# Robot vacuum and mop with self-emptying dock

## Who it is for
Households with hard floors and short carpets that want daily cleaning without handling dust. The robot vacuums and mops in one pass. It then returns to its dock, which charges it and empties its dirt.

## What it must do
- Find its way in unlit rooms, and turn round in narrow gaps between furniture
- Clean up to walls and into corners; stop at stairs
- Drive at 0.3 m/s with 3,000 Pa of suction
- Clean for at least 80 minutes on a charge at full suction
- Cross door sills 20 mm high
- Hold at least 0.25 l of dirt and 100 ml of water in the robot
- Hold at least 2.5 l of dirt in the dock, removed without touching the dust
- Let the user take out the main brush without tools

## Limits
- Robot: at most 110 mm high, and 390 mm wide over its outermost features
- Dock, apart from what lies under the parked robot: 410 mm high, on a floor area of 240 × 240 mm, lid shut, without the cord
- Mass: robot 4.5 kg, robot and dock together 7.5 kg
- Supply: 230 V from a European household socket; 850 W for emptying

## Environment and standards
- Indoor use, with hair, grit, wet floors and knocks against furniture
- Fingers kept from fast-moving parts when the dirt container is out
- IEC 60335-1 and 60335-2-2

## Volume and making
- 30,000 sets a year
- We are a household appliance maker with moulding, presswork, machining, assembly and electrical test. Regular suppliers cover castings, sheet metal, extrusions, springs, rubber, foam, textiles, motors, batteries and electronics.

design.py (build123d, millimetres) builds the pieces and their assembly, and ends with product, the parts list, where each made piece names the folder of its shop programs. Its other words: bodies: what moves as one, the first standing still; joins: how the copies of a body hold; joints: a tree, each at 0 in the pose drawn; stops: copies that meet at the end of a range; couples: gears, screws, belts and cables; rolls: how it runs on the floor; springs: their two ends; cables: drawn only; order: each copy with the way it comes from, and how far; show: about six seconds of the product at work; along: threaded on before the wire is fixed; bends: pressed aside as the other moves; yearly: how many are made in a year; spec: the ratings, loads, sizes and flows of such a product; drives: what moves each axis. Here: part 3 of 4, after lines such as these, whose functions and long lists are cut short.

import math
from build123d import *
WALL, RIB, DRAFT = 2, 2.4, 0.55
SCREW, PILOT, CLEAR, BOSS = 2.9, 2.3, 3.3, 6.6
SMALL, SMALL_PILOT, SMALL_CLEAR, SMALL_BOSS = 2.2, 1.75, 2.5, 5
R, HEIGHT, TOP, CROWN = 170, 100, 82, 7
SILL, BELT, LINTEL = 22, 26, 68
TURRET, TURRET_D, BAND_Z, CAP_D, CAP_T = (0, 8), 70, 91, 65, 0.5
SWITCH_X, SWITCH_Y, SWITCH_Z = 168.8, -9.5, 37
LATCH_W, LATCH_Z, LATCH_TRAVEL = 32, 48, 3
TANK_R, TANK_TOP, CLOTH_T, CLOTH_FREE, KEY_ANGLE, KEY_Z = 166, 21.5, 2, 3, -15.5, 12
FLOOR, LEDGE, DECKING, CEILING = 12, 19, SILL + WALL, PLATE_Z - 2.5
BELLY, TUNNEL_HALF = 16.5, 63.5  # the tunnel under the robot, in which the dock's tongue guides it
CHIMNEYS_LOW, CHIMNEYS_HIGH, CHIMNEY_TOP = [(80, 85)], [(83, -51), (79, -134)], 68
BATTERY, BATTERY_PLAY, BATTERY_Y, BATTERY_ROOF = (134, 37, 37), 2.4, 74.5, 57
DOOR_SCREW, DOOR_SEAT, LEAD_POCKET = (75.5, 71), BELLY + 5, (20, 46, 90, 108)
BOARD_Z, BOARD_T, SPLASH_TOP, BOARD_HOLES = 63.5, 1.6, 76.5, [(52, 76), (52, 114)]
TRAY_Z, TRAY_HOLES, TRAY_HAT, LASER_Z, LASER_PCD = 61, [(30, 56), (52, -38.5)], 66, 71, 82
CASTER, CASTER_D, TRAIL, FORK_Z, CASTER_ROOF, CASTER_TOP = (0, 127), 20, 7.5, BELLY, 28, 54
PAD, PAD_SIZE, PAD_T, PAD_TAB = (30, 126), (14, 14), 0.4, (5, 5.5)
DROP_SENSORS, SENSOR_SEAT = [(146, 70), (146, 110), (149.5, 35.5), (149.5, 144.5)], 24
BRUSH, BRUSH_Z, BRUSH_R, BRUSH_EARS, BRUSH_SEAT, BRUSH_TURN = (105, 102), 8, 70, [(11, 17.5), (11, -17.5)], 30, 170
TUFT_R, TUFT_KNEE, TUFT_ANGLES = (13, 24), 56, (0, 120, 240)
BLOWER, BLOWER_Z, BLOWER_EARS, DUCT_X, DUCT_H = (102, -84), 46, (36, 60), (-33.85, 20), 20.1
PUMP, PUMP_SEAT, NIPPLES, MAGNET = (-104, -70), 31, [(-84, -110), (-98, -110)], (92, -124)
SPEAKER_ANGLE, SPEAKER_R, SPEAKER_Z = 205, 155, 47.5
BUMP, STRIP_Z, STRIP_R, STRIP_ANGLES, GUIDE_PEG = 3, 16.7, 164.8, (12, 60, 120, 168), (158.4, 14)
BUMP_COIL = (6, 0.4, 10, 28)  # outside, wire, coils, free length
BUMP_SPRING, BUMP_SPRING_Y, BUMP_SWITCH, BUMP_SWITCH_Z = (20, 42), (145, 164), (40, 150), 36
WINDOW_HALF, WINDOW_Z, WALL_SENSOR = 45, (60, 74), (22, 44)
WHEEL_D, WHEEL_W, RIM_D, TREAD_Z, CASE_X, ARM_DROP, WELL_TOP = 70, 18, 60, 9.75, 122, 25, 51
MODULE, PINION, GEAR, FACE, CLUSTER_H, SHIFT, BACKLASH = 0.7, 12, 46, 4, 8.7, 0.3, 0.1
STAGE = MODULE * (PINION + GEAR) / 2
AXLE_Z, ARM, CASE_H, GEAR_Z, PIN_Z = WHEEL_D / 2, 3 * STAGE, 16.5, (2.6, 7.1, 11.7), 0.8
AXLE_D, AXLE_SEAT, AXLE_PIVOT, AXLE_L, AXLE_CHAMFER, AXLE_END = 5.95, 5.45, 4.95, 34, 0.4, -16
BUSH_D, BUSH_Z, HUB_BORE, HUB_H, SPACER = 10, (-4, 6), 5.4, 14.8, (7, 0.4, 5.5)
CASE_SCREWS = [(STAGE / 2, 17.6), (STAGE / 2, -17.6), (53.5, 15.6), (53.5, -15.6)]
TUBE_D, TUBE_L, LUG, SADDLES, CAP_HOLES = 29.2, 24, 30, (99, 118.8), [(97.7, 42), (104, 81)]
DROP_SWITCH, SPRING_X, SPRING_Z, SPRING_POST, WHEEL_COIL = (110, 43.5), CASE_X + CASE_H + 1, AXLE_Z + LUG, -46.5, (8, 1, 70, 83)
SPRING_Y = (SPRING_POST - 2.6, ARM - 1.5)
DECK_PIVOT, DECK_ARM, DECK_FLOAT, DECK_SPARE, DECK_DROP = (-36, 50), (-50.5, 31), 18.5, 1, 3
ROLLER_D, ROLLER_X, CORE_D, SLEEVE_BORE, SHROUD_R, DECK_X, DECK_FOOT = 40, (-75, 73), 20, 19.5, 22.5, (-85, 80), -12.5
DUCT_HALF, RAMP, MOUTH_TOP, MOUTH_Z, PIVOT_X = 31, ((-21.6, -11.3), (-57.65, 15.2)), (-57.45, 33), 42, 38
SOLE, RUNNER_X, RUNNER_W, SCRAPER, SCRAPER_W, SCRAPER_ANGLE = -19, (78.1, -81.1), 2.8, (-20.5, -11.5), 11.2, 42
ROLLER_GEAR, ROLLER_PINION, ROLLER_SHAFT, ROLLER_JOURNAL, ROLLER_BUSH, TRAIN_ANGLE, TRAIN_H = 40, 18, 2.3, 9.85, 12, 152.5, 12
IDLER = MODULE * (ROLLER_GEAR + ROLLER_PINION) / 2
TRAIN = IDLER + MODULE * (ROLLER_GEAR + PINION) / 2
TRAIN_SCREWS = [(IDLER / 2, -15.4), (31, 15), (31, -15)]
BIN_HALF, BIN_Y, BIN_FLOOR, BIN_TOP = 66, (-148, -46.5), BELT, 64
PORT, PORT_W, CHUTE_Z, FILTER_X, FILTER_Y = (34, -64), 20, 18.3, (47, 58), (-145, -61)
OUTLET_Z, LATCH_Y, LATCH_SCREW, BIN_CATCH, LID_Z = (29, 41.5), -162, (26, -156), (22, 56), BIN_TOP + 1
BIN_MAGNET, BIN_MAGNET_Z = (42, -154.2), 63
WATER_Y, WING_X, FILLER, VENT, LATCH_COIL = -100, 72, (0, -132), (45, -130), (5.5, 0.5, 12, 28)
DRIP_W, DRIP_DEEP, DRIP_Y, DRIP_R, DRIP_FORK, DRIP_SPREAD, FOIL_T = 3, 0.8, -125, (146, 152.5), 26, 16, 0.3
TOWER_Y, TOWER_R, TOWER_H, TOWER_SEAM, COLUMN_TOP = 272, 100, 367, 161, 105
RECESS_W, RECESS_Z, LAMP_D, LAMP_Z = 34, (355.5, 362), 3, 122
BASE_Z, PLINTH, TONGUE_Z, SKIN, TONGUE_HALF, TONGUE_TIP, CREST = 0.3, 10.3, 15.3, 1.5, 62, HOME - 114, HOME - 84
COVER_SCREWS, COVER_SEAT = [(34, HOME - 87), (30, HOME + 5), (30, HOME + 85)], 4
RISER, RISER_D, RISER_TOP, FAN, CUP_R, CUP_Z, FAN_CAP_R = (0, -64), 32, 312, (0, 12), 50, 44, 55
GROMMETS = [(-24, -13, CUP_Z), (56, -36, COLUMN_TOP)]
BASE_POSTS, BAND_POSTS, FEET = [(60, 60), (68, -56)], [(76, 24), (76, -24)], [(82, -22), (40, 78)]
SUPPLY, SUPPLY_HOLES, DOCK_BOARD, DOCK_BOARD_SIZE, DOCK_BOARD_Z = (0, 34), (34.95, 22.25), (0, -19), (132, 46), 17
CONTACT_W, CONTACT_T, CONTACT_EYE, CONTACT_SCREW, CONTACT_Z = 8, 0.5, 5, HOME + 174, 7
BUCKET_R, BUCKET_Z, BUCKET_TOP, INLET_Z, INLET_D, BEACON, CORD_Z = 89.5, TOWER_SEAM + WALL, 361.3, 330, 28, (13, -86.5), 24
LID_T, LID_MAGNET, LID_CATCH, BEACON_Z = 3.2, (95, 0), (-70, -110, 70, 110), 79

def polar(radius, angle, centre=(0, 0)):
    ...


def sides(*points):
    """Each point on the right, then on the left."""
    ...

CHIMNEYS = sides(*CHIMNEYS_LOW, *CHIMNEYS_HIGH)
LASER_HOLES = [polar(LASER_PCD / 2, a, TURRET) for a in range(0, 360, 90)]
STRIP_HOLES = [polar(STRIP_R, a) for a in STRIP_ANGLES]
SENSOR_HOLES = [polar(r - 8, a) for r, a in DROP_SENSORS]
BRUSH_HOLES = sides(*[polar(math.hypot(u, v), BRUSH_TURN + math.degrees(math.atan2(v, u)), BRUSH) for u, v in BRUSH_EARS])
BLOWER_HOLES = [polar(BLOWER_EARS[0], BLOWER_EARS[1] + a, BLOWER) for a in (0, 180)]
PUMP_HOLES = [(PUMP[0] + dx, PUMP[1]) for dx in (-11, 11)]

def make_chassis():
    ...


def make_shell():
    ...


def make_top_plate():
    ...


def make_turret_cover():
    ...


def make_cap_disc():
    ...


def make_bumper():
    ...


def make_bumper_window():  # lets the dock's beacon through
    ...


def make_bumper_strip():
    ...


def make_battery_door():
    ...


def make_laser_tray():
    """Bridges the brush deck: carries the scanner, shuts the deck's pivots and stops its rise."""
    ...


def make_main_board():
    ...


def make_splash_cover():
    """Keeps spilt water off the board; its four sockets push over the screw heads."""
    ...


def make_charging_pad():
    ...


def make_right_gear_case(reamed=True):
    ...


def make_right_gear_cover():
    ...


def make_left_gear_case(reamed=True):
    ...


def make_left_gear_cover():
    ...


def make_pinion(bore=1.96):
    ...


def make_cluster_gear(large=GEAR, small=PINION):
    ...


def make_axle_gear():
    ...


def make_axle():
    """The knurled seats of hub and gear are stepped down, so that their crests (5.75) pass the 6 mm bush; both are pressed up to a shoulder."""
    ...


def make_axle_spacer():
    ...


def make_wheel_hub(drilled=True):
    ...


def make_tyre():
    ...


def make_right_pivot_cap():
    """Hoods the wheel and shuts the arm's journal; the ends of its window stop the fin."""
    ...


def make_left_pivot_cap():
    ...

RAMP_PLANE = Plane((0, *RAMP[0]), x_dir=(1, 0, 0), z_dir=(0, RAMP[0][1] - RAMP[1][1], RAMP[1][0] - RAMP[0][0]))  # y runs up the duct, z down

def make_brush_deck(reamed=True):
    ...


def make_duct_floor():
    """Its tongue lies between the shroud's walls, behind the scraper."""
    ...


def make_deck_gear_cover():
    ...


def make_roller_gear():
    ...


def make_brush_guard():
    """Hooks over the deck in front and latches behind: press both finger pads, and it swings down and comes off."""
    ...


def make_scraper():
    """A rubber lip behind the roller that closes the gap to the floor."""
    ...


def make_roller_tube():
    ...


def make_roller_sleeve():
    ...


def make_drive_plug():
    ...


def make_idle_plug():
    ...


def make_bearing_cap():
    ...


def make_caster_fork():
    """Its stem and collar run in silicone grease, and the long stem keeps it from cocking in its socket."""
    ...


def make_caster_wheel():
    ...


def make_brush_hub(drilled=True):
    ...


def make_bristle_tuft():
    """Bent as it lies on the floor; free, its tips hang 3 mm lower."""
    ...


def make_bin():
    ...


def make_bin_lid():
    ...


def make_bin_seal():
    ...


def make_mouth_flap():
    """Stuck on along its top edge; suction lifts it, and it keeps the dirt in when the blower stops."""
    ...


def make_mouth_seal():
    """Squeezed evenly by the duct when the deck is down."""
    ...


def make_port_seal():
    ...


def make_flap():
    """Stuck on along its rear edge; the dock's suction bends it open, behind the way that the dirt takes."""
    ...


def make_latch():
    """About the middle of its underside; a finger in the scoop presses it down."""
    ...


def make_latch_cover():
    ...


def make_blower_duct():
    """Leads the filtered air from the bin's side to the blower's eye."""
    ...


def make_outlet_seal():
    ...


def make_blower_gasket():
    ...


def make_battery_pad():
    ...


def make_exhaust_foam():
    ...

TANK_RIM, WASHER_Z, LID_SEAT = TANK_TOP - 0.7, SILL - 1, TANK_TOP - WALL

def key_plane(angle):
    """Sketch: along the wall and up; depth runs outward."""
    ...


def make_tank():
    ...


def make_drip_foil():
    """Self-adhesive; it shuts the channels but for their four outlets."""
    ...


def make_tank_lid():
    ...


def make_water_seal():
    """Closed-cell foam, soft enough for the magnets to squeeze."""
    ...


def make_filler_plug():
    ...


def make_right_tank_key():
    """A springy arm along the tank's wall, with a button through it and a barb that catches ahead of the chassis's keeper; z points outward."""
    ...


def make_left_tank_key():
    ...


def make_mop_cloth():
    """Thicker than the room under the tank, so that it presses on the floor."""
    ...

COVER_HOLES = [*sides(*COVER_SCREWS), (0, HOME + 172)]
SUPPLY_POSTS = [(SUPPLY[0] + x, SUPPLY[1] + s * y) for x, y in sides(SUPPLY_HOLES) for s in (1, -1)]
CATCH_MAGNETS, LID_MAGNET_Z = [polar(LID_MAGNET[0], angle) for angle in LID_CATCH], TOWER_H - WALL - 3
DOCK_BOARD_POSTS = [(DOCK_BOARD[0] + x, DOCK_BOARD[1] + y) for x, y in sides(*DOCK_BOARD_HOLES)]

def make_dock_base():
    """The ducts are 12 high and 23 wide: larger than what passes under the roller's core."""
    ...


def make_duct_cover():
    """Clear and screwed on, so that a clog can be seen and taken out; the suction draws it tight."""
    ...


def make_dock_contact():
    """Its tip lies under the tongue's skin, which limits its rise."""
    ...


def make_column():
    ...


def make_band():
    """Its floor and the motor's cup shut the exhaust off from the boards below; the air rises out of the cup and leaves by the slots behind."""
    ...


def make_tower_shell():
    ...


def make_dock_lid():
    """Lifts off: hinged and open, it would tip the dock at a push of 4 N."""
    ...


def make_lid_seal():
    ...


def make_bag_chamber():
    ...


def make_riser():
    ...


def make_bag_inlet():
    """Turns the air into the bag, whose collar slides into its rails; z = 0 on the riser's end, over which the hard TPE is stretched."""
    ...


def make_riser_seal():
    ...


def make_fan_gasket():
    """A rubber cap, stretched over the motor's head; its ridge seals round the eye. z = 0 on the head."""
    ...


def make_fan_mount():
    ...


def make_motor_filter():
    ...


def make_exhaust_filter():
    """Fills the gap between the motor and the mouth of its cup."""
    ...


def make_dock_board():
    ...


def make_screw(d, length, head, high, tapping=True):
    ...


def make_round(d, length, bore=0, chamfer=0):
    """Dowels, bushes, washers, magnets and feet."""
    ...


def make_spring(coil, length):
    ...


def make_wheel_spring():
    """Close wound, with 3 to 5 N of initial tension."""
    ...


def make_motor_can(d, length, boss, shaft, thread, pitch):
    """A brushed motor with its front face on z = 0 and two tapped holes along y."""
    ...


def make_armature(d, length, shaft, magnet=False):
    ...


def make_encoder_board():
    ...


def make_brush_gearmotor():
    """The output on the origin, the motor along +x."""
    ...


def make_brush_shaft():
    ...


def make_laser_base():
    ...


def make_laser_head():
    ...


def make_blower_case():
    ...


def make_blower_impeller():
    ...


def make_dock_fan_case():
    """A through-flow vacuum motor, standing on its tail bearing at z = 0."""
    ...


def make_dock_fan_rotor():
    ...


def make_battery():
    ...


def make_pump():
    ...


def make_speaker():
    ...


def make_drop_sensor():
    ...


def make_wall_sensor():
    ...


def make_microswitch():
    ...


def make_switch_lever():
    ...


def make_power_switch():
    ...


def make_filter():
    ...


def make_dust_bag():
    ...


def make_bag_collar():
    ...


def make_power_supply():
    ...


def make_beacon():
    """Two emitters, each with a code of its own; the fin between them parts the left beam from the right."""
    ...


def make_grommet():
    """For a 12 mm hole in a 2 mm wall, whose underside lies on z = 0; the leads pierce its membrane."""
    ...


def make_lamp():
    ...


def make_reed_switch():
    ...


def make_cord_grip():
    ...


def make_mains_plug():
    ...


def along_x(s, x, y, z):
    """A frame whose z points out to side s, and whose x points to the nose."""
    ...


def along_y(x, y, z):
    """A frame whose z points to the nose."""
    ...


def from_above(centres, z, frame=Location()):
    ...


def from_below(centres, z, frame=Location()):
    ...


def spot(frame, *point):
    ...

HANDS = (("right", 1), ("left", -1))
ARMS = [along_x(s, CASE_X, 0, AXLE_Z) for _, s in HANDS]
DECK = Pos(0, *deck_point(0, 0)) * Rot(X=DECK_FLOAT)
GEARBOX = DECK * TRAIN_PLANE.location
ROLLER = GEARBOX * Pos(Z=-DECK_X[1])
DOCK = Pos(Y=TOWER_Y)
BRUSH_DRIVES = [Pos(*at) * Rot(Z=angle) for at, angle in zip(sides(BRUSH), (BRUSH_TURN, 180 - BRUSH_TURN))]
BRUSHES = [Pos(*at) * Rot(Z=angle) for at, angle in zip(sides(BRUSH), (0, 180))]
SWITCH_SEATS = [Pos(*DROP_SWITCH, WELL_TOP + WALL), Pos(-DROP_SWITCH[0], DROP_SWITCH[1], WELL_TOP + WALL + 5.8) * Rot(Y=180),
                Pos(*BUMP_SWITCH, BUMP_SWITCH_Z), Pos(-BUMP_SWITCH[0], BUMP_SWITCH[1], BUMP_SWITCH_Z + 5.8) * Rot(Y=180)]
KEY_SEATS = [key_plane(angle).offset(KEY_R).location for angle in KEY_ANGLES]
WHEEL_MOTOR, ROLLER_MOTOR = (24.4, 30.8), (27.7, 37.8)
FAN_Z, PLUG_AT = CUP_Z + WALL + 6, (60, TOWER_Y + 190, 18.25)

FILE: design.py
SCREWS = {
    "caster": from_above([CASTER], CASTER_TOP + 1),
    "caps": from_above(sides(*CAP_HOLES), WELL_TOP + WALL),
    "springs": from_above(sides((SPRING_X, SPRING_POST)), SPRING_Z + 0.6),
    "brush drives": from_above(BRUSH_HOLES, BRUSH_SEAT + WALL),
    "blower": from_above(BLOWER_HOLES, BLOWER_Z + WALL),
    "tray": from_above(sides(TRAY_HOLES[0]), TRAY_HAT + WALL) + from_above(sides(TRAY_HOLES[1]), TRAY_Z + WALL),
    "shell": from_below(CHIMNEYS, CHIMNEY_TOP - WALL),
    "door": from_below(sides(DOOR_SCREW), DOOR_SEAT - WALL),
    "dock boards": from_above(SUPPLY_POSTS + DOCK_BOARD_POSTS, DOCK_BOARD_Z + BOARD_T, DOCK),
    "beacon": from_below(sides(BEACON), BEACON_Z - WALL, DOCK),
    "column": from_below(sides(*BASE_POSTS), COLUMN_TOP - 10 - WALL, DOCK),
}
SHORT_SCREWS = {"board": from_above(sides(*BOARD_HOLES), BOARD_Z + BOARD_T)}
LONG_SCREWS = {"turret": from_above(LASER_HOLES, LASER_Z + 2 * WALL), "chamber": from_above(sides(*BAND_POSTS), BUCKET_Z + 2.4, DOCK)}
SMALL_SCREWS = {
    "right": from_above(CASE_SCREWS, CASE_H + WALL, ARMS[0]),
    "left": from_above(CASE_SCREWS, CASE_H + WALL, ARMS[1]),
    "deck": from_above(TRAIN_SCREWS, TRAIN_H + WALL, GEARBOX),
    "sensors": from_above(SENSOR_HOLES, SENSOR_SEAT + WALL),
    "pump": from_above(PUMP_HOLES, PUMP_SEAT + WALL),
    "strip": from_below(STRIP_HOLES, STRIP_Z),
    "brushes": from_below(sides(BRUSH), BRUSH_Z - 1.5),
    "latch": from_above(sides(LATCH_SCREW), BIN_TOP + WALL),
    "contacts": from_below(sides((PAD[0], CONTACT_SCREW)), CONTACT_Z, DOCK),
    "duct cover": from_below(COVER_HOLES, COVER_SEAT - SKIN, DOCK),
}

# Side-entry sockets along the main board's edges: x, y, the way the mouth faces, JST series. Only leads of one kind share a plug
SOCKETS = {
    "right wheel": (70, 71, 0, "PH"), "right brush": (70, 96, 0, "XH"), "right side drop": (70, 105.5, 0, "PH"), "wall": (70, 115, 0, "PH"),
    "left wheel": (-70, 71, 180, "PH"), "left brush": (-70, 96, 180, "XH"), "left side drop": (-70, 105.5, 180, "PH"),
    "right front drop": (58, 134, 45, "PH"), "left front drop": (-58, 134, 135, "PH"), "right bumper": (30, 146, 90, "SH"), "left bumper": (-30, 146, 90, "SH"),
    "roller": (15, 62, 270, "XH"), "blower": (42, 62, 270, "PH"), "switch": (51.5, 62, 270, "SH"), "right lift": (58.2, 62, 270, "SH"),
    "laser": (-16, 62, 270, "PH"), "pump": (-41, 62, 270, "PH"), "speaker": (-50, 62, 270, "GH"), "left lift": (-58.2, 62, 270, "SH"),
}
PACK_SOCKET, PAD_SOCKET, RECEIVER = (33, 101), (0, 108), (4.5, 141)  # the two sockets stand under the board
# Upright sockets on the dock's board, about its middle; no two take the same plug
DOCK_SOCKETS = {"mains": (-48, 13), "supply": (-20, 13), "fan": (6.5, 12), "24 V": (33, 17), "contacts": (46, -16), "beacon": (32, -16), "lamp": (60, 5), "lid": (60, -6)}

if __name__ == "__main__":
    short_screw, screw, long_screw = [make_screw(SCREW, length, 5.5, 2.4) for length in (6.5, 9.5, 13)]
    small_screw, grommet = make_screw(SMALL, 6.5, 4.2, 1.8), make_grommet()
    m3, m2_5 = make_screw(3, 5, 5.6, 2.4, False), make_screw(2.5, 5, 5, 2.1, False)  # with a locking patch
    cluster, pinion, axle_gear, axle, hub, tyre = make_cluster_gear(), make_pinion(), make_axle_gear(), make_axle(), make_wheel_hub(), make_tyre()
    wheel_motor, wheel_armature, encoder = make_motor_can(*WHEEL_MOTOR, 6.4, 2, 3, 17), make_armature(*WHEEL_MOTOR, 2, True), make_encoder_board()
    bush, gear_pin, wheel_spring = make_round(BUSH_D + 0.04, BUSH_Z[1] - BUSH_Z[0], 6), make_round(2, 18, chamfer=0.2), make_wheel_spring()
    gearmotor, brush_shaft, brush_hub, tuft = make_brush_gearmotor(), make_brush_shaft(), make_brush_hub(), make_bristle_tuft()
    microswitch, lever, drop_sensor, charging_pad = make_microswitch(), make_switch_lever(), make_drop_sensor(), make_charging_pad()
    bump_spring, water_seal, flap, port_seal = make_spring(BUMP_COIL, BUMP_SPRING_Y[1] - BUMP_SPRING_Y[0]), make_water_seal(), make_flap(), make_port_seal()
    tank_magnet, bin_magnet, lid_magnet = make_round(10, 3), make_round(6, 3), make_round(4, 2)
    contact, foot, spacer = make_dock_contact(), make_round(10, 3), make_axle_spacer()
    assembly = Compound(children=[
        Location() * make_chassis(),  # Chassis-1
        Location() * make_shell(),  # Upper shell-1
        Location() * make_top_plate(),  # Top plate-1
        Pos(*TURRET) * make_turret_cover(),  # Turret cover-1
        Pos(*TURRET, HEIGHT - CAP_T) * make_cap_disc(),  # Cap disc-1
        Location() * make_laser_tray(),  # Laser tray-1
        Pos(*TURRET) * make_laser_base(),  # Laser base-1
        Pos(*TURRET) * make_laser_head(),  # Laser head-1
        Pos(Z=BOARD_Z) * make_main_board(),  # Main board-1
        Pos(Z=BOARD_Z + BOARD_T) * make_splash_cover(),  # Splash cover-1
        Pos(0, BATTERY_Y, BELLY + WALL) * make_battery(),  # Battery pack-1
        Pos(0, BATTERY_Y, BATTERY_ROOF - 2) * make_battery_pad(),  # Battery pad-1
        Location() * make_battery_door(),  # Battery door-1
        *[Pos(*at, BELLY) * charging_pad for at in sides(PAD)],  # Charging pad
        *[Pos(*polar(r, a)) * Rot(Z=a) * drop_sensor for r, a in DROP_SENSORS],  # Drop sensor
        along_x(1, 145.35, *WALL_SENSOR) * make_wall_sensor(),  # Wall sensor-1
        along_x(1, SWITCH_X, SWITCH_Y, SWITCH_Z) * make_power_switch(),  # Power switch-1
        key_plane(SPEAKER_ANGLE).offset(SPEAKER_R).location * Pos(Y=SPEAKER_Z) * make_speaker(),  # Speaker-1
        *[seat * microswitch for seat in SWITCH_SEATS],  # Microswitch
        *[seat * lever for seat in SWITCH_SEATS],  # Switch lever
        Location() * make_bumper(),  # Bumper-1
        Location() * make_bumper_window(),  # Bumper window-1
        Location() * make_bumper_strip(),  # Bumper strip-1
        *[along_y(x, BUMP_SPRING_Y[0], z) * bump_spring for x, z in sides(BUMP_SPRING)],  # Bumper spring
        ARMS[0] * make_right_gear_case(),  # Right gear case-1
        ARMS[1] * make_left_gear_case(),  # Left gear case-1
        ARMS[0] * make_right_gear_cover(),  # Right gear cover-1
        ARMS[1] * make_left_gear_cover(),  # Left gear cover-1
        *[arm * Pos(ARM) * wheel_motor for arm in ARMS],  # Wheel motor
        *[arm * Pos(ARM) * wheel_armature for arm in ARMS],  # Wheel armature
        *[arm * Pos(ARM, 0, -WHEEL_MOTOR[1]) * encoder for arm in ARMS],  # Wheel encoder
        *[arm * Pos(ARM, y, WALL) * m3 for arm in ARMS for y in (8.5, -8.5)],  # Wheel motor screw
        *[arm * Pos(ARM, 0, GEAR_Z[0] - 0.4) * pinion for arm in ARMS],  # Wheel pinion
        *[arm * Pos(2 * STAGE, 0, GEAR_Z[0]) * cluster for arm in ARMS],  # First gear
        *[arm * Pos(STAGE, 0, GEAR_Z[1]) * cluster for arm in ARMS],  # Second gear
        *[arm * Pos(Z=GEAR_Z[2]) * axle_gear for arm in ARMS],  # Axle gear
        *[arm * Pos(k * STAGE, 0, PIN_Z) * gear_pin for arm in ARMS for k in (1, 2)],  # Gear pin
        *[arm * Pos(Z=BUSH_Z[0]) * bush for arm in ARMS],  # Axle bush
        *[arm * Pos(Z=AXLE_END) * axle for arm in ARMS],  # Axle
        *[arm * Pos(Z=BUSH_Z[1] + 0.1) * spacer for arm in ARMS],  # Axle spacer
        *[arm * Pos(Z=-WHEEL_W - 1) * hub for arm in ARMS],  # Wheel hub
        *[arm * Pos(Z=-WHEEL_W - 1) * tyre for arm in ARMS],  # Tyre
        Location() * make_right_pivot_cap(),  # Right pivot cap-1
        Location() * make_left_pivot_cap(),  # Left pivot cap-1
        *[along_y(s * SPRING_X, SPRING_Y[0], SPRING_Z) * wheel_spring for _, s in HANDS],  # Wheel spring
        Pos(*CASTER) * make_caster_fork(),  # Caster fork-1
        along_x(1, 0, CASTER[1] - TRAIL, CASTER_D / 2) * make_caster_wheel(),  # Caster wheel-1
        along_x(1, -10, CASTER[1] - TRAIL, CASTER_D / 2) * make_round(3, 20, chamfer=0.3),  # Caster pin-1
        Pos(*CASTER, CASTER_TOP + 0.2) * make_round(9, 0.8, 3.2),  # Caster washer-1
        DECK * make_brush_deck(),  # Brush deck-1
        DECK * RAMP_PLANE.location * make_duct_floor(),  # Duct floor-1
        DECK * make_brush_guard(),  # Brush guard-1
        DECK * Pos(0, *SCRAPER) * Rot(X=-SCRAPER_ANGLE) * make_scraper(),  # Scraper-1
        GEARBOX * make_deck_gear_cover(),  # Deck gear cover-1
        GEARBOX * Pos(TRAIN) * make_motor_can(*ROLLER_MOTOR, 10, ROLLER_SHAFT, 2.5, 16),  # Roller motor-1
        GEARBOX * Pos(TRAIN) * make_armature(*ROLLER_MOTOR, ROLLER_SHAFT),  # Roller armature-1
        *[GEARBOX * Pos(TRAIN, y, WALL) * m2_5 for y in (8, -8)],  # Roller motor screw
        GEARBOX * Pos(TRAIN, 0, GEAR_Z[0] - 0.4) * make_pinion(ROLLER_SHAFT - 0.04),  # Roller pinion-1
        GEARBOX * Pos(IDLER, 0, GEAR_Z[0]) * make_cluster_gear(ROLLER_GEAR, ROLLER_PINION),  # Idler gear-1
        GEARBOX * Pos(IDLER) * make_round(2, 16, chamfer=0.2),  # Idler pin-1

        GEARBOX * Pos(Z=-1) * make_round(ROLLER_BUSH + 0.06, 3, 10),  # Roller bush-1
        GEARBOX * Pos(Z=GEAR_Z[1]) * make_roller_gear(),  # Roller gear-1
        ROLLER * make_roller_tube(),  # Roller tube-1
        ROLLER * Pos(Z=sum(ROLLER_X) / 2) * make_roller_sleeve(),  # Roller sleeve-1
        ROLLER * Pos(Z=ROLLER_X[1] + WALL) * make_drive_plug(),  # Drive plug-1
        ROLLER * Pos(Z=ROLLER_X[0] - WALL) * Rot(X=180) * make_idle_plug(),  # Idle plug-1
        ROLLER * Pos(Z=ROLLER_X[0] - 11) * make_round(3, 16, chamfer=0.3),  # Roller pin-1
        DECK * along_x(1, DECK_X[0] - 2.9, 0, 0) * make_bearing_cap(),  # Bearing cap-1
        *[seat * gearmotor for seat in BRUSH_DRIVES],  # Brush gearmotor
        *[seat * brush_shaft for seat in BRUSHES],  # Brush shaft
        *[seat * Pos(Z=BRUSH_Z) * brush_hub for seat in BRUSHES],  # Brush hub
        *[seat * Pos(Z=BRUSH_Z) * Rot(Z=a) * tuft for seat in BRUSHES for a in TUFT_ANGLES],  # Bristle tuft
        Pos(*BLOWER, BLOWER_Z) * make_blower_case(),  # Blower-1
        Pos(*BLOWER, BLOWER_Z) * make_blower_impeller(),  # Blower impeller-1
        Pos(*BLOWER, DECKING) * make_blower_duct(),  # Blower duct-1
        Pos(*BLOWER, BLOWER_Z - 3) * make_blower_gasket(),  # Blower gasket-1
        along_x(1, BLOWER[0] + DUCT_X[0] - 3, BLOWER[1], DECKING + 11) * make_outlet_seal(),  # Outlet seal-1
        Pos(*BLOWER, BLOWER_Z + 7) * Pos(40, 15) * key_plane(-math.degrees(math.atan2(8, 18))).location * make_exhaust_foam(),  # Exhaust foam-1
        Pos(*PUMP, PUMP_SEAT) * make_pump(),  # Pump-1
        Location() * make_bin(),  # Bin-1
        Location() * make_bin_lid(),  # Bin lid-1
        Pos(Z=LID_Z - 1.5) * make_bin_seal(),  # Bin seal-1
        along_y(0, BIN_Y[1] - 0.2, MOUTH_Z) * make_mouth_seal(),  # Mouth seal-1
        Pos(0, BIN_Y[1] - WALL - 0.2, MOUTH_Z + 1) * Rot(X=90 - DRAFT) * make_mouth_flap(),  # Mouth flap-1
        *[Pos(*at, z) * bin_magnet for z in (BIN_MAGNET_Z - 3, BIN_MAGNET_Z) for at in sides(BIN_MAGNET)],  # Bin magnet
        Pos(Z=BIN_FLOOR + WALL) * make_filter(),  # Filter-1
        *[Pos(x, y - 0.25, BIN_FLOOR - 1.5) * flap for x, y in sides(PORT)],  # Flap
        *[Pos(*at, CHUTE_Z - 4) * port_seal for at in sides(PORT)],  # Port seal
        Pos(0, LATCH_Y, LATCH_Z) * make_latch(),  # Latch-1
        Pos(0, LATCH_Y, BIN_FLOOR + WALL) * make_spring(LATCH_COIL, LATCH_Z - BIN_FLOOR - WALL),  # Latch spring-1
        Location() * make_latch_cover(),  # Latch cover-1
        Location() * make_tank(),  # Tank-1
        Location() * make_tank_lid(),  # Tank lid-1
        Pos(*FILLER, LID_SEAT) * make_filler_plug(),  # Filler plug-1
        Pos(*VENT, TANK_TOP) * make_round(8, 0.3),  # Vent patch-1
        Pos(Z=CLOTH_T - FOIL_T) * make_drip_foil(),  # Drip foil-1
        KEY_SEATS[0] * make_right_tank_key(),  # Right tank key-1
        KEY_SEATS[1] * make_left_tank_key(),  # Left tank key-1
        *[Pos(*at, WASHER_Z) * water_seal for at in NIPPLES],  # Water seal
        *[Pos(*at, z) * tank_magnet for z in (SILL, SILL - 3) for at in sides(MAGNET)],  # Tank magnet
        Location() * make_mop_cloth(),  # Mop cloth-1
        DOCK * make_dock_base(),  # Dock base-1
        DOCK * make_duct_cover(),  # Duct cover-1
        *[DOCK * Pos(*at) * foot for at in sides(*FEET)],  # Foot
        *[DOCK * Pos(x, y + CONTACT_EYE, CONTACT_Z) * contact for x, y in sides((PAD[0], CONTACT_SCREW))],  # Dock contact
        DOCK * Pos(*SUPPLY, DOCK_BOARD_Z) * make_power_supply(),  # Power supply-1
        DOCK * Pos(*DOCK_BOARD, DOCK_BOARD_Z) * make_dock_board(),  # Dock board-1
        DOCK * make_column(),  # Column-1
        DOCK * along_y(0, TOWER_R - 0.1, CORD_Z) * make_cord_grip(),  # Cord grip-1
        along_y(*PLUG_AT) * make_mains_plug(),  # Mains plug-1
        DOCK * make_band(),  # Band-1
        *[DOCK * Pos(*at) * grommet for at in GROMMETS],  # Grommet
        DOCK * Pos(0, BEACON[1], BEACON_Z) * make_beacon(),  # Beacon-1
        DOCK * Pos(0, 4.1 - TOWER_R, LAMP_Z) * Rot(X=90) * make_lamp(),  # Indicator-1
        DOCK * Pos(*FAN, FAN_Z + 50) * make_exhaust_filter(),  # Exhaust filter-1
        DOCK * Pos(*FAN, CUP_Z + WALL) * make_fan_mount(),  # Fan mount-1
        DOCK * Pos(*FAN, FAN_Z) * make_dock_fan_case(),  # Dock fan-1
        DOCK * Pos(*FAN, FAN_Z) * make_dock_fan_rotor(),  # Dock fan rotor-1
        DOCK * Pos(*FAN, FAN_Z + 104) * make_fan_gasket(),  # Fan gasket-1
        DOCK * Pos(*RISER, TONGUE_Z) * make_riser(),  # Riser-1
        DOCK * Pos(*RISER, BUCKET_Z - 3) * make_riser_seal(),  # Riser seal-1
        DOCK * make_tower_shell(),  # Tower shell-1
        DOCK * make_bag_chamber(),  # Bag chamber-1
        DOCK * Pos(BUCKET_R + 3.75, 0, BUCKET_TOP - 1) * make_reed_switch(),  # Lid sensor-1
        DOCK * Pos(*FAN, BUCKET_Z + 2.4) * make_motor_filter(),  # Motor filter-1
        DOCK * Pos(*RISER, RISER_TOP) * make_bag_inlet(),  # Bag inlet-1
        DOCK * make_dust_bag(),  # Dust bag-1
        DOCK * Pos(0, RISER[1] + RISER_D / 2 + 7.1, INLET_Z) * Rot(X=90) * make_bag_collar(),  # Bag collar-1
        DOCK * make_dock_lid(),  # Dock lid-1
        DOCK * Pos(Z=TOWER_H - LID_T - 3.5) * make_lid_seal(),  # Lid seal-1
        *[DOCK * Pos(*at, LID_MAGNET_Z) * lid_magnet for at in (LID_MAGNET, *CATCH_MAGNETS)],  # Lid magnet
        *[DOCK * Pos(*at, LID_MAGNET_Z - 2) * lid_magnet for at in CATCH_MAGNETS],  # Catch magnet
        *[seat * screw for seats in SCREWS.values() for seat in seats],  # Screw
        *[seat * short_screw for seats in SHORT_SCREWS.values() for seat in seats],  # Short screw
        *[seat * long_screw for seats in LONG_SCREWS.values() for seat in seats],  # Long screw
        *[seat * small_screw for seats in SMALL_SCREWS.values() for seat in seats],  # Small screw
    ])


# ---- The product ----

def made(name, material, finish, folder=None, **more):
    return {name: {"folder": folder or name.lower().replace(" ", "_"), "material": material, "finish": finish, **more}}


def bought(name, sold_as, material=None, finish=None, grams=None, **more):
    known = {"material": material, "finish": finish, "grams": grams}
    return {name: {"bought": sold_as, **{key: value for key, value in known.items() if value}, **more}}


def tapped(d, pitch, spacing):
    return [{"male": False, "d": d, "pitch": pitch, "from": [0, y, 0], "to": [0, y, -3.7]} for y in (spacing / 2, -spacing / 2)]


def copies(name, *numbers):
    return [f"{name}-{n}" for n in numbers]


def one(*names):
    return [f"{name}-1" for name in names]


def numbered(name, groups):
    count, out = 0, {}
    for key, seats in groups.items():
        out[key] = copies(name, *range(count + 1, count + len(seats) + 1))
        count += len(seats)
    return out


def hinge(name, on, at, axis=(1, 0, 0), **more):
    return {"name": name, "type": "hinge", "on": on, "moves": name, "at": list(at), "axis": list(axis), **more}


def mesh(follows, drive, ratio, *between):
    return {"follows": follows, "drive": drive, "ratio": -ratio, "between": list(between)}


def put(names, way, travel, **more):
    return {"put": [names] if isinstance(names, str) else names, "from": list(way), "travel": travel, **more}


def group(name, first, *steps):
    return {"group": name, "steps": [{"put": [first] if isinstance(first, str) else first}, *steps]}


def cable(d, finish, body, *points):
    """A run through points; a point that starts with a name lies on that body."""
    stops = [(p[0], Vector(*p[1:])) if isinstance(p[0], str) else (body, Vector(*p)) for p in points]
    legs = [(b[1] - a[1]).normalized() for a, b in zip(stops, stops[1:])]
    ways = [legs[0], *[(a + b).normalized() for a, b in zip(legs, legs[1:])], legs[-1]]
    return {"d": d, "finish": finish if " " in finish else f"{finish} rubber", "through": [[on, [round(v, 2) for v in at], [round(v, 3) for v in way]] for (on, at), way in zip(stops, ways)]}


def twin(run, back="black"):
    """The two wires of a run, side by side."""
    d, wires = round(0.55 * run["d"], 1), []
    for s, finish in ((1, run["finish"]), (-1, f"{back} rubber")):
        wires.append({"d": d, "finish": finish, "through": [[on, [round(v + s * 0.3 * d, 2) for v in at], way] for on, at, way in run["through"]]})
    return wires


def lead(socket, d, finish, *points):
    """A lead from a socket of the main board."""
    x, y, facing, _ = SOCKETS[socket]
    z = BOARD_Z + BOARD_T + 2
    return cable(d, finish, "chassis", (*polar(-3, facing, (x, y)), z), (*polar(1, facing, (x, y)), z), *points)


def mirrored(s, *points):
    return [(*p[:-3], s * p[-3], *p[-2:]) for p in points]


def dock_lead(socket, d, finish, *points, aside=(0, 0)):
    """A lead from a socket of the dock's board, through points about the tower's axis; aside: where its poles lie off the socket's middle."""
    x, y = map(sum, zip(DOCK_BOARD, DOCK_SOCKETS[socket], aside))
    return cable(d, finish, "dock", *[(px, py + TOWER_Y, pz) for px, py, pz in ((x, y, DOCK_BOARD_Z + 3), (x, y, DOCK_BOARD_Z + 8), *points)])


UP, DOWN, AHEAD, ASTERN, RIGHT, LEFT = (0, 0, 1), (0, 0, -1), (0, 1, 0), (0, -1, 0), (1, 0, 0), (-1, 0, 0)
WHITE, BLACK, GREY, DARK = "#f4f4f6 plastic", "#0b0b0d plastic", "#8d9096 plastic", "#2b2c30 plastic"
SHORT, BIG, LONG, LITTLE = numbered("Short screw", SHORT_SCREWS), numbered("Screw", SCREWS), numbered("Long screw", LONG_SCREWS), numbered("Small screw", SMALL_SCREWS)
WHEEL_MOTOR_NAME = "brushed DC motor 370, 14.4 V, 6500 rpm, 1.6 A stalled, with knurled shaft and Hall encoder"
ROLLER_MOTOR_NAME = "brushed DC motor 385, 14.4 V, 10000 rpm, 8 W, with knurled shaft"
BRUSH_DRIVE_NAME = "side brush gear motor 14.4 V 1 W, 50:1, 160 rpm"
LASER_NAME = "laser distance scanner 5 V 1.5 W, 360 degrees, with belt motor, bearing and inductive link"
BLOWER_NAME = "brushless blower motor with centrifugal impeller and driver, 14.4 V 22 W, 3000 Pa"
FAN_NAME = "through-flow vacuum motor 230 V 850 W, double insulated, with thermal cut-out and thermal fuse"
SWITCH_NAME, BAG_NAME = "subminiature microswitch with lever, 13 x 6, 3 A", "dust bag 3.2 l with card collar"
DECK_UP = spot(Rot(X=DECK_FLOAT), 0, 0, 1)
DECK_DOWN = [-v for v in DECK_UP]

pieces = {
    **made("Chassis", "PC-ABS V0", "#d9dadd plastic"), **made("Upper shell", "ABS", WHITE), **made("Top plate", "ABS", "#eef0f7 plastic"),
    **made("Turret cover", "ABS", "#d4d7dc paint"), **made("Cap disc", "aluminium 5052-H32", "#d9a878 paint"), **made("Laser tray", "ABS", DARK),
    **made("Bumper", "ABS", WHITE), **made("Bumper window", "PC", BLACK), **made("Bumper strip", "ABS", WHITE), **made("Bumper spring", "stainless steel 304", "stainless steel"),
    **made("Battery door", "ABS", "#d9dadd plastic"), **made("Main board", "FR4", "green circuit board"), **made("Splash cover", "silicone", "clear"), **made("Charging pad", "brass C260", "nickel", flexible=True),
    **made("Right gear case", "ABS", DARK), **made("Left gear case", "ABS", DARK), **made("Right gear cover", "acetal (POM)", DARK), **made("Left gear cover", "acetal (POM)", DARK),
    **made("Wheel pinion", "acetal (POM)", WHITE), **made("First gear", "PA6", "#e9e2c8 plastic"), **made("Second gear", "acetal (POM)", WHITE), **made("Axle gear", "PA6", "#e9e2c8 plastic"),
    **made("Axle", "stainless steel 303", "stainless steel"), **made("Axle spacer", "brass C260", "brass"), **made("Wheel hub", "ABS", GREY), **made("Tyre", "TPE", "black rubber"),
    **made("Right pivot cap", "PC", DARK), **made("Left pivot cap", "PC", DARK), **made("Wheel spring", "spring steel", "zinc steel"),
    **made("Caster fork", "acetal (POM)", DARK), **made("Caster wheel", "PA6", WHITE),
    **made("Brush deck", "ABS", DARK), **made("Duct floor", "ABS", DARK), **made("Brush guard", "ABS", GREY), **made("Scraper", "rubber NBR", "black rubber"), **made("Deck gear cover", "PA6", DARK),
    **made("Roller pinion", "acetal (POM)", WHITE), **made("Idler gear", "PA6", "#e9e2c8 plastic"), **made("Roller gear", "acetal (POM)", WHITE),
    **made("Roller tube", "ABS", GREY), **made("Roller sleeve", "rubber NBR", "#d0402a rubber"), **made("Drive plug", "ABS", GREY), **made("Idle plug", "ABS", GREY), **made("Bearing cap", "acetal (POM)", WHITE),
    **made("Brush hub", "PA6", WHITE), **made("Battery pad", "foam", "grey foam"),
    **made("Blower duct", "ABS", DARK), **made("Blower gasket", "foam", "grey foam"), **made("Outlet seal", "foam", "grey foam"), **made("Exhaust foam", "foam", "white foam"),
    **made("Bin", "PC", BLACK), **made("Bin lid", "PC", "#3a3f46 plastic"), **made("Bin seal", "foam", "grey foam"), **made("Mouth seal", "foam", "grey foam"),
    **made("Mouth flap", "rubber NBR", "black rubber"), **made("Flap", "rubber NBR", "black rubber"), **made("Water seal", "foam", "black foam"), **made("Port seal", "foam", "grey foam"),
    **made("Latch", "acetal (POM)", "#242428 plastic"), **made("Latch spring", "stainless steel 304", "stainless steel"), **made("Latch cover", "ABS", DARK),
    **made("Tank", "ABS", "#ebebf4 plastic"), **made("Tank lid", "ABS", "#ebebf4 plastic"), **made("Filler plug", "silicone", "#7fb2dd rubber"), **made("Drip foil", "PET", "clear"),
    **made("Right tank key", "ABS", "#55565c plastic"), **made("Left tank key", "ABS", "#55565c plastic"), **made("Mop cloth", "fabric", "#b9d7f0 fabric"),
    **made("Dock base", "ABS V0", DARK), **made("Duct cover", "ABS", "clear"), **made("Dock contact", "phosphor bronze", "nickel", flexible=True), **made("Dock board", "FR4", "green circuit board"),
    **made("Column", "PC V0", "#151516 plastic"), **made("Band", "ABS V0", WHITE), **made("Tower shell", "ABS", WHITE), **made("Dock lid", "ABS", WHITE), **made("Lid seal", "foam", "grey foam"),
    **made("Bag chamber", "ABS V0", GREY), **made("Riser", "ABS", GREY), **made("Riser seal", "foam", "grey foam"), **made("Bag inlet", "TPE", "black rubber"),
    **made("Fan gasket", "rubber EPDM", "black rubber"), **made("Fan mount", "rubber EPDM", "black rubber"), **made("Motor filter", "foam", "black foam"), **made("Exhaust filter", "foam", "black foam"),
    **bought("Laser base", LASER_NAME, "ABS", DARK, 85), **bought("Laser head", LASER_NAME, "ABS", BLACK, 80),
    **bought("Battery pack", "lithium-ion pack 14.4 V 5200 mAh, eight 18650 cells, with protection board and thermistor", "cells in a sleeve", "#1f74d0 plastic", 400),
    **bought("Drop sensor", "infrared drop sensor module 3.3 V", "PC", BLACK, 2), **bought("Wall sensor", "infrared wall sensor module 3.3 V", "PC", BLACK, 2),
    **bought("Power switch", "rectangular rocker switch 15 x 10.5, cut-out 13.5 x 8.5, 1-pole, 6 A", "PA6", BLACK, 2),
    **bought("Speaker", "voice loudspeaker, 28 mm round, 8 ohm 1 W", "steel", BLACK, 5),
    **bought("Microswitch", SWITCH_NAME, "PBT", BLACK, 0.6), **bought("Switch lever", SWITCH_NAME, "stainless steel 301", "stainless steel", flexible=True),
    **bought("Wheel motor", WHEEL_MOTOR_NAME, "steel", "zinc steel", 32, threads=tapped(3, 0.5, 17)), **bought("Wheel armature", WHEEL_MOTOR_NAME, "steel", "copper", 20),
    **bought("Wheel encoder", WHEEL_MOTOR_NAME, "circuit board", "green circuit board", 1.5),
    **bought("Roller motor", ROLLER_MOTOR_NAME, "steel", "zinc steel", 44, threads=tapped(2.5, 0.45, 16)), **bought("Roller armature", ROLLER_MOTOR_NAME, "steel", "copper", 32),
    **bought("Brush gearmotor", BRUSH_DRIVE_NAME, "acetal and steel", DARK, 48), **bought("Brush shaft", BRUSH_DRIVE_NAME, "acetal (POM)", WHITE, 1.2),
    **bought("Bristle tuft", "nylon bristle tuft", "PA6", BLACK, flexible=True),
    **bought("Blower", BLOWER_NAME, "PBT and steel", WHITE, 105), **bought("Blower impeller", BLOWER_NAME, "PBT and steel", DARK, 25),
    **bought("Pump", "diaphragm water pump 5 V 1 W", "plastic and steel", GREY, 15), **bought("Filter", "pleated HEPA filter 84 x 36 x 11", "paper", "white paper", 10),
    **bought("Power supply", "switching supply board 3 x 2 inch, 230 V in, 24 V 1.25 A out", "circuit board", "green circuit board", 68),
    **bought("Dock fan", FAN_NAME, "steel", "zinc steel", 700), **bought("Dock fan rotor", FAN_NAME, "steel", "copper", 380),
    **bought("Beacon", "infrared beacon module 5 V, left and right emitter with a dividing fin", "PC", BLACK, 3), **bought("Indicator", "LED 3", finish="grey plastic"),
    **bought("Lid sensor", "reed switch 24 V in a housing", "ABS", BLACK, 0.8),
    **bought("Lid magnet", "MAGNET 4x2"), **bought("Catch magnet", "MAGNET 4x2"), **bought("Bin magnet", "MAGNET 6x3"), **bought("Tank magnet", "MAGNET 10x3"),
    **bought("Dust bag", BAG_NAME, "fabric", "white fabric", 28), **bought("Bag collar", BAG_NAME, "card", "#1f74d0 paint", 4),
    **bought("Cord grip", "snap-in nylon cord grip for a 6 mm mains cord", "PA6", BLACK), **bought("Mains plug", "European mains plug CEE 7/17, 10 A, with cord 2 x 0.75 mm2", "PVC", BLACK, 45),
    **bought("Vent patch", "self-adhesive vent membrane on a polyester backing, 8 mm: passes air, holds water", "PET", WHITE),
    **bought("Grommet", "rubber membrane grommet for a 12 mm hole in a 2 mm panel", "rubber", "black rubber", 0.95, flexible=True),
    **bought("Foot", "self-adhesive rubber foot 10 x 3", "rubber", "black rubber"),
    **bought("Axle bush", "sintered bronze bush 6 x 10 x 10", "sintered bronze", "bronze"), **bought("Roller bush", "sintered bronze bush 10 x 12 x 3", "sintered bronze", "bronze"),
    **bought("Caster washer", "large washer ISO 7093 M3", "steel", "zinc steel"),
    **bought("Gear pin", "ISO2338 2x18"), **bought("Idler pin", "ISO2338 2x16"), **bought("Roller pin", "ISO2338 3x16"),
    **bought("Caster pin", "pin 3 x 20 with a knurled end", "stainless steel 303", "stainless steel"),
    **bought("Wheel motor screw", "ISO7045 M3x5"), **bought("Roller motor screw", "ISO7045 M2.5x5"),
    **bought("Short screw", "TAPPING 2.9x6.5"), **bought("Screw", "TAPPING 2.9x9.5"), **bought("Long screw", "TAPPING 2.9x13"), **bought("Small screw", "TAPPING 2.2x6.5"),
}

bodies = {
    "chassis": ["Chassis-1"],
    "bumper": one("Bumper", "Bumper window", "Bumper strip") + LITTLE["strip"],
    "caster": one("Caster fork", "Caster pin", "Caster washer") + BIG["caster"], "caster wheel": one("Caster wheel"),
    "deck": one("Brush deck", "Duct floor", "Brush guard", "Scraper", "Deck gear cover", "Roller motor", "Roller bush", "Idler pin", "Bearing cap") + copies("Roller motor screw", 1, 2) + LITTLE["deck"],
    "roller": one("Roller tube", "Roller sleeve", "Drive plug", "Idle plug", "Roller pin", "Roller gear"),
    "roller idler": one("Idler gear"), "roller rotor": one("Roller armature", "Roller pinion"),
    "laser": one("Laser head"), "blower": one("Blower impeller"),
    "bin": one("Bin", "Bin lid", "Bin seal", "Mouth seal", "Mouth flap", "Filter", "Latch spring", "Latch cover") + copies("Flap", 1, 2) + copies("Bin magnet", 1, 2, 3, 4) + LITTLE["latch"], "latch": one("Latch"),
    "dock": one("Dock base", "Duct cover", "Power supply", "Dock board", "Column", "Cord grip", "Mains plug", "Band", "Beacon", "Indicator", "Exhaust filter", "Fan mount", "Dock fan",
                "Fan gasket", "Riser", "Riser seal", "Tower shell", "Bag chamber", "Lid sensor", "Motor filter", "Bag inlet", "Dust bag", "Bag collar")
    + copies("Foot", 1, 2, 3, 4) + copies("Dock contact", 1, 2) + copies("Catch magnet", 1, 2, 3, 4) + BIG["dock boards"] + BIG["beacon"] + BIG["column"] + LONG["chamber"]
    + copies("Grommet", 1, 2) + LITTLE["contacts"] + LITTLE["duct cover"],
    "dock fan": one("Dock fan rotor"), "dock lid": one("Dock lid", "Lid seal") + copies("Lid magnet", 1, 2, 3, 4, 5),
}
joins = [[f"{a}-1", f"{b}-1", how] for a, b, how in [
    ("Top plate", "Upper shell", "glue"), ("Cap disc", "Turret cover", "glue"), ("Power switch", "Upper shell", "snap"), ("Speaker", "Chassis", "glue"), ("Wall sensor", "Chassis", "glue"),
    ("Bumper window", "Bumper", "glue"), ("Caster pin", "Caster fork", "snap"), ("Battery pad", "Chassis", "glue"),
    ("Blower duct", "Chassis", "glue"), ("Outlet seal", "Blower duct", "glue"), ("Blower gasket", "Blower", "glue"), ("Exhaust foam", "Blower", "glue"),
    ("Brush guard", "Brush deck", "snap"), ("Scraper", "Brush guard", "glue"), ("Duct floor", "Brush deck", "glue"),
    ("Idler pin", "Brush deck", "press"), ("Roller bush", "Brush deck", "press"), ("Roller pinion", "Roller armature", "press"),
    ("Roller sleeve", "Roller tube", "press"), ("Drive plug", "Roller tube", "glue"), ("Idle plug", "Roller tube", "glue"), ("Roller pin", "Idle plug", "press"),
    ("Bin lid", "Bin", "snap"), ("Bin seal", "Bin lid", "glue"), ("Mouth seal", "Bin", "glue"), ("Mouth flap", "Bin", "glue"),
    ("Tank lid", "Tank", "weld"), ("Filler plug", "Tank lid", "press"), ("Vent patch", "Tank lid", "glue"), ("Drip foil", "Tank", "glue"),
    ("Mop cloth", "Tank", "glue"),  # the cloth holds by self-adhesive hook tape
    ("Cord grip", "Column", "snap"), ("Indicator", "Band", "glue"), ("Fan mount", "Band", "press"), ("Dock fan", "Fan mount", "press"),
    ("Fan gasket", "Dock fan", "press"), ("Riser", "Dock base", "glue"), ("Bag inlet", "Riser", "press"), ("Lid sensor", "Bag chamber", "glue"), ("Motor filter", "Bag chamber", "press"),
    ("Exhaust filter", "Dock fan", "press"), ("Bag collar", "Bag inlet", "rests"), ("Lid seal", "Dock lid", "glue"), ("Lid magnet", "Dock lid", "glue")]]
joins += [[foot, "Dock base-1", "glue"] for foot in copies("Foot", 1, 2, 3, 4)] + [["Splash cover-1", head, "press"] for head in SHORT["board"]]
joins += [[grommet, "Band-1", "snap"] for grommet in copies("Grommet", 1, 2)]
joints = [
    {"name": "bumper", "type": "slide", "on": "chassis", "moves": "bumper", "at": [0, R, BUMP_SPRING[1]], "axis": ASTERN, "range": [0, BUMP]},
    hinge("caster", "chassis", (*CASTER, CASTER_ROOF), UP), hinge("caster wheel", "caster", (0, CASTER[1] - TRAIL, CASTER_D / 2)),
    # The dock's tongue holds the deck up; on the floor it rides on its runners, and it can follow a hollow 2.6 mm further down
    hinge("deck", "chassis", (0, *DECK_PIVOT), range=[-DECK_FLOAT - DECK_DROP, DECK_SPARE], holds_by="load", lifted=True),
    hinge("roller", "deck", spot(GEARBOX, 0, 0, 0)), hinge("roller idler", "deck", spot(GEARBOX, IDLER, 0, 0)), hinge("roller rotor", "deck", spot(GEARBOX, TRAIN, 0, 0)),
    hinge("laser", "chassis", (*TURRET, LASER_Z), UP), hinge("blower", "chassis", (*BLOWER, BLOWER_Z + 20), UP),
    {"name": "bin", "type": "slide", "on": "chassis", "moves": "bin", "at": [0, -100, 45], "axis": ASTERN, "range": [0, 135], "comes_out": True, "after": {"latch": LATCH_TRAVEL}},
    {"name": "latch", "type": "slide", "on": "bin", "moves": "latch", "at": [0, LATCH_Y, LATCH_Z], "axis": DOWN, "range": [0, LATCH_TRAVEL]},
    {"name": "dock", "type": "slide", "on": "chassis", "moves": "dock", "at": [0, TOWER_Y, 0], "axis": AHEAD, "range": [0, 600], "loose": True},
    hinge("dock fan", "dock", spot(DOCK, *FAN, FAN_Z + 5), UP), {"name": "dock lid", "type": "slide", "on": "dock", "moves": "dock lid", "at": [0, TOWER_Y, TOWER_H], "axis": UP, "range": [0, 100], "comes_out": True, "holds_by": "hand"},  # four pairs of magnets keep it shut; the rear ones are poled the other way, so that it goes on only one way round
]
couples = [mesh("roller idler", "roller", ROLLER_GEAR / ROLLER_PINION, "Idler gear-1", "Roller gear-1"), mesh("roller rotor", "roller idler", ROLLER_GEAR / PINION, "Roller pinion-1", "Idler gear-1")]
drives = [
    {"joint": "roller", "by": one("Roller motor", "Roller armature"), "rated": 0.05, "peak": 0.25, "speed": 7200},
    {"joint": "laser", "by": one("Laser base", "Laser head"), "rated": 0.005, "peak": 0.012, "speed": 1800},
    {"joint": "blower", "by": one("Blower", "Blower impeller"), "rated": 0.0065, "peak": 0.012, "speed": 144000},
    {"joint": "dock fan", "by": one("Dock fan", "Dock fan rotor"), "rated": 0.17, "peak": 0.4, "speed": 192000},
]
stops = [{"joint": "bumper", "at": at, "between": one("Bumper strip", "Chassis")} for at in (0, BUMP)] + [
    {"joint": "deck", "at": -DECK_FLOAT - DECK_DROP, "between": one("Deck gear cover", "Chassis")}, {"joint": "deck", "at": DECK_SPARE, "between": one("Brush deck", "Laser tray")},
    {"joint": "latch", "at": 0, "between": one("Latch", "Latch cover")}, {"joint": "latch", "at": LATCH_TRAVEL, "between": one("Latch", "Bin")},
    {"joint": "dock lid", "at": 0, "between": one("Dock lid", "Tower shell")}]
springs = [{"copy": "Latch spring-1", "from": ["bin", [0, LATCH_Y, BIN_FLOOR + WALL]], "to": ["latch", [0, LATCH_Y, LATCH_Z]]}]
bends, wheel_steps, brush_steps, harness = [["Mouth seal-1", "Brush deck-1"], ["Mouth seal-1", "Duct floor-1"], ["Outlet seal-1", "Bin-1"]], [], [], []

for n, (hand, s) in enumerate(HANDS, 1):
    side, arm, out, inward = hand.capitalize(), ARMS[n - 1], (s, 0, 0), (-s, 0, 0)
    case, cover, cap, key = one(*[f"{side} {name}" for name in ("gear case", "gear cover", "pivot cap", "tank key")])
    motor, rotor, encoder, pinion, first, second, last, bush, axle, hub, tyre = [f"{name}-{n}" for name in (
        "Wheel motor", "Wheel armature", "Wheel encoder", "Wheel pinion", "First gear", "Second gear", "Axle gear", "Axle bush", "Axle", "Wheel hub", "Tyre")]
    pins, motor_screws, tufts = copies("Gear pin", 2 * n - 1, 2 * n), copies("Wheel motor screw", 2 * n - 1, 2 * n), copies("Bristle tuft", 3 * n - 2, 3 * n - 1, 3 * n)
    bodies |= {f"{hand} arm": [case, cover, motor, encoder, bush, *pins, *motor_screws, *LITTLE[hand]], f"{hand} wheel": [axle, f"Axle spacer-{n}", last, hub, tyre],
               f"{hand} first gear": [first], f"{hand} second gear": [second], f"{hand} rotor": [rotor, pinion],
               f"{hand} brush": [f"Brush shaft-{n}", f"Brush hub-{n}", *tufts, LITTLE["brushes"][n - 1]]}
    joins += [[bush, case, "press"], *[[pin, case, "press"] for pin in pins], [pinion, rotor, "press"], [last, axle, "press"], [hub, axle, "press"], [tyre, hub, "press"],
              *[[tuft, f"Brush hub-{n}", "glue"] for tuft in tufts], [f"Microswitch-{n}", cap, "glue"], [f"Microswitch-{n + 2}", "Chassis-1", "glue"],
              [f"Charging pad-{n}", "Chassis-1", "glue"], [f"Port seal-{n}", "Chassis-1", "glue"], [f"Flap-{n}", "Bin-1", "glue"],
              [key, "Tank-1", "weld"], [key, "Chassis-1", "snap"], [f"Tank magnet-{n}", "Chassis-1", "glue"], [f"Tank magnet-{n + 2}", "Tank lid-1", "glue"],
              [f"Tank magnet-{n + 2}", f"Tank magnet-{n}", "magnet"], [f"Water seal-{n}", "Tank lid-1", "glue"],
              [f"Bin magnet-{n}", "Bin-1", "glue"], [f"Bin magnet-{n + 2}", "Bin lid-1", "glue"], [f"Bin magnet-{n + 2}", f"Bin magnet-{n}", "magnet"],
              *[[f"Lid magnet-{k + 1}", "Dock lid-1", "glue"] for k in (n, n + 2)], *[[f"Catch magnet-{k}", "Bag chamber-1", "glue"] for k in (n, n + 2)]]
    joints += [hinge(f"{hand} arm", "chassis", spot(arm, ARM, 0, -TUBE_L / 2), range=[0, ARM_DROP], lifted=True), hinge(f"{hand} wheel", f"{hand} arm", spot(arm, 0, 0, 0)),
               hinge(f"{hand} second gear", f"{hand} arm", spot(arm, STAGE, 0, 10)), hinge(f"{hand} first gear", f"{hand} arm", spot(arm, 2 * STAGE, 0, 6)),
               hinge(f"{hand} rotor", f"{hand} arm", spot(arm, ARM, 0, 0)), hinge(f"{hand} brush", "chassis", (s * BRUSH[0], BRUSH[1], FLOOR), UP)]
    couples += [mesh(f"{hand} second gear", f"{hand} wheel", GEAR / PINION, second, last), mesh(f"{hand} first gear", f"{hand} second gear", GEAR / PINION, first, second),
                mesh(f"{hand} rotor", f"{hand} first gear", GEAR / PINION, pinion, first)]
    drives += [{"joint": f"{hand} wheel", "by": [motor, rotor], "rated": 0.15, "peak": 0.6, "speed": 490},  # 56 to 1, 0.3 m/s
               {"joint": f"{hand} brush", "by": [f"Brush gearmotor-{n}", f"Brush shaft-{n}"], "rated": 0.03, "peak": 0.1, "speed": 960}]
    stops += [{"joint": f"{hand} arm", "at": at, "between": [case, cap]} for at in (0, ARM_DROP)]
    springs += [{"copy": f"Wheel spring-{n}", "from": ["chassis", [s * SPRING_X, SPRING_Y[0], SPRING_Z]], "to": [f"{hand} arm", [s * SPRING_X, SPRING_Y[1], SPRING_Z]]},
                {"copy": f"Bumper spring-{n}", "from": ["chassis", [s * BUMP_SPRING[0], BUMP_SPRING_Y[0], BUMP_SPRING[1]]], "to": ["bumper", [s * BUMP_SPRING[0], BUMP_SPRING_Y[1], BUMP_SPRING[1]]]}]
    bends += [[f"Switch lever-{n}", case], [f"Switch lever-{n + 2}", "Bumper-1"]]
    wheel_steps += [
        group(f"{hand} axle", axle, put(last, out, 10), put(f"Axle spacer-{n}", inward, 35)),
        group(f"{hand} wheel module", case, put(bush, inward, 15), put(pins, out, 25), put([motor, rotor, encoder], inward, 40), put(motor_screws, out, 25), put(pinion, out, 20),
              put(first, out, 20), put(second, out, 20), put(f"@{hand} axle", out, 40), put(cover, out, 15), put(LITTLE[hand], out, 12), put(hub, inward, 25), put(tyre, inward, 25)),
        put(f"@{hand} wheel module", UP, 80), put(cap, UP, 35)]
    brush_steps += [group(f"{hand} side brush", f"Brush hub-{n}", *[put(tuft, (*polar(s, 120 * k), 0), 15) for k, tuft in enumerate(tufts)]), put(f"@{hand} side brush", DOWN, 15)]
    harness += [
        lead(f"{hand} wheel", 3, "red", *mirrored(s, (79, 71, 59), (80, 71, 48), (f"{hand} arm", 81, 69.5, 40), (f"{hand} arm", 85.2, 69, 35))),
        *twin(lead(f"{hand} lift", 2, "yellow", *mirrored(s, (64, 48, 64), (82, 38, 62), (94, 37.6, 60), (101, 37.6, 58), (105, 38.3, 56.3)))),
        *twin(lead(f"{hand} brush", 2, "red", *mirrored(s, (78, 97, 66), (82, 101, 63), (83.3, 104, 57.2)))),
        lead(f"{hand} side drop", 2, "blue", *mirrored(s, (92, 104, 63), (112, 95, 49), (121, 87.5, 33), (*polar(*DROP_SENSORS[2]), SENSOR_SEAT + WALL + 0.2))),
        lead(f"{hand} front drop", 2, "blue", *mirrored(s, (63, 139, 60), (58, 139, 45), (50.5, 137.4, 33), (*polar(*DROP_SENSORS[0]), SENSOR_SEAT + WALL + 0.2))),
        *twin(lead(f"{hand} bumper", 2, "yellow", *mirrored(s, (30, 153, 60), (30, 149, 52), (33, 139, 46), (35, 140, 40), (35, 144.6, 38.9)))),
        cable(1.6, "red" if s > 0 else "black", "chassis", *mirrored(s, (2.5, PAD_SOCKET[1], BOARD_Z - 1), (3, PAD_SOCKET[1], 52), (13, 114, 42), (28, 118.5, 32), (PAD[0], PAD[1] - PAD_SIZE[1] / 2, BELLY + 5.6))),
        dock_lead("contacts", 1.6, "red" if s > 0 else "black", *[(46, -42, 33), (40, -66, 28)] if s > 0 else [(42, -41, 35), (22, -44, 38), (-8, -44, 38), (-27, -56, 32)],
                  *mirrored(s, (PAD[0], CONTACT_SCREW + 14, 22), (PAD[0], CONTACT_SCREW + 9, TONGUE_Z), (PAD[0], CONTACT_SCREW + 8, 10.5), (PAD[0], CONTACT_SCREW + 4.5, CONTACT_Z + 0.7)), aside=(-2.5 * (s > 0), 0)),
    ]

# Supply rails and what they feed:
#   pack, 14.4 V, 7.3 A at most through a 10 A plug, an 8 A fuse and a FET that the side switch turns on: wheel drivers (DRV8870, limited to 0.72 A each; wheel leads, which also carry the encoders),
#     roller (DRV8870, limited to 3 A; roller lead, two 3 A contacts a pole), side brushes (FETs with shunts, by which a jam is seen; 0.4 A each; brush leads),
#     blower (its own driver, 1.6 A; blower lead with speed input and tacho), and the step-down converter (0.5 A)
#   5 V, 3 A from that converter, which the dock feeds too: laser scanner (0.3 A; laser lead), pump (FET, 0.2 A; pump lead), speaker amplifier (speaker lead)
#   3.3 V, 0.8 A: motor controller, mapping computer with Wi-Fi, gyro, two dock receivers, and the inputs of the drop, wall, bumper and lift sensors, each on its lead
#   There is no stop button and no brake: the side switch cuts every drive, and the controller stops the wheels when a lift switch trips
#   dock, 230 V, 4 A through cord and fuse: vacuum motor (16 A relay with inrush limiter and snubber, held off while the lid sensor is open) and the 24 V, 1.25 A supply; a bleeder empties the suppression capacitor
#   dock, 24 V: contacts, switched on only while they sense the robot's pads, and through them and a blocking diode of its own the robot's charger chip (1 A), which runs by itself, with the pack flat or the switch off;
#     5 V from the 24 V for beacon and indicator
# The tower's four leads have loops, so that they are plugged in while it is held 150 mm above the column
cables = harness + [
    lead("laser", 2.5, "blue", (-17.5, 50, 66.5), (-18, 39.6, 68)),
    *twin(lead("blower", 3.5, "red", (44, 50, 67.5), (54, 28, 70), (60, 0, 71), (70, -36, 72), (72, -62, 73), (78.8, -76, 71))),
    *twin(lead("roller", 3, "red", (17, 52, 67), (28, 44, 67), (44, 31, 66.5), (53, 15, 64.5), (51, 3, 59), ("deck", 43, -1.5, 55), ("deck", 36, -6, 54), ("deck", 35.5, -12, 53), ("deck", 39.2, -15, 52.5))),
    *twin(lead("switch", 2, "red", (57, 42, 68), (70, 10, 68), (82, -24, 63), (92, -42, 58), (104, -46.5, 56), (123, -46, 55.5), (134, -39, 55), (145, -37.5, 55), (151, -31, 52), (152, -20, 45), (153.6, -12, 38))),
    lead("wall", 2, "blue", (96, 110, 64), (124, 88, 59), (144, 64, 56), (151, 42, 55), (151, 28, 54), (151, 22, 48.2)),
    *twin(lead("pump", 2, "red", (-48, 40, 66), (-64, 0, 66), (-80, -32, 60), (-95, -43, 56), (-103, -48, 48), (-104, -52.8, 35))),
    *twin(lead("speaker", 2, "red", (-56, 44, 69), (-72, 6, 70), (-90, -34, 66), (-116, -52, 62), (-134, -62, 63), (-143, -66.5, 61.8))),
    cable(3.5, "red", "chassis", (25, BATTERY_Y + BATTERY[1] / 2, 37), (24.5, 98, 34), (26, 102, 25), (34, 103, 21.5), (42, 102, 28), (39, 101, 38), (*PACK_SOCKET, 47), (*PACK_SOCKET, BOARD_Z - 0.5)),  # slack to lower the pack
    cable(4, "clear silicone hose", "chassis", (*NIPPLES[1], DECKING + 6), (-98.5, -109, 39), (-104, -102, 44), (-107.5, -97, 37), (PUMP[0] - 3.5, PUMP[1] - 22, PUMP_SEAT)),  # silicone hose, tank to pump

    cable(4, "clear silicone hose", "chassis", (PUMP[0] + 3.5, PUMP[1] - 22, PUMP_SEAT), (-98, -98, 35), (-91, -103, 43), (-85, -109, 39), (*NIPPLES[0], DECKING + 6)),  # and pump to cloth
    *twin(dock_lead("mains", 3.5, "brown", (-48, -3, 37), (-50, 16, 34), (-47, 48, 28), (-28, 70, 25), (0, 84, CORD_Z)), "blue"),
    cable(6, "black", "dock", (0, TOWER_Y + 84, CORD_Z), (0, TOWER_Y + 108, CORD_Z), (24, TOWER_Y + 124, 21), (PLUG_AT[0], PLUG_AT[1] - 52, PLUG_AT[2])),
    *twin(dock_lead("supply", 2.5, "brown", (-22, -3, 35), (-30, 12, 37), (-33, 26, 35), (-33, 32, 28.2)), "blue"),
    *twin(dock_lead("24 V", 2.5, "red", (33, 2, 33), (33, 16, 36), (33, 27, 34), (33, 32, 28.2))),
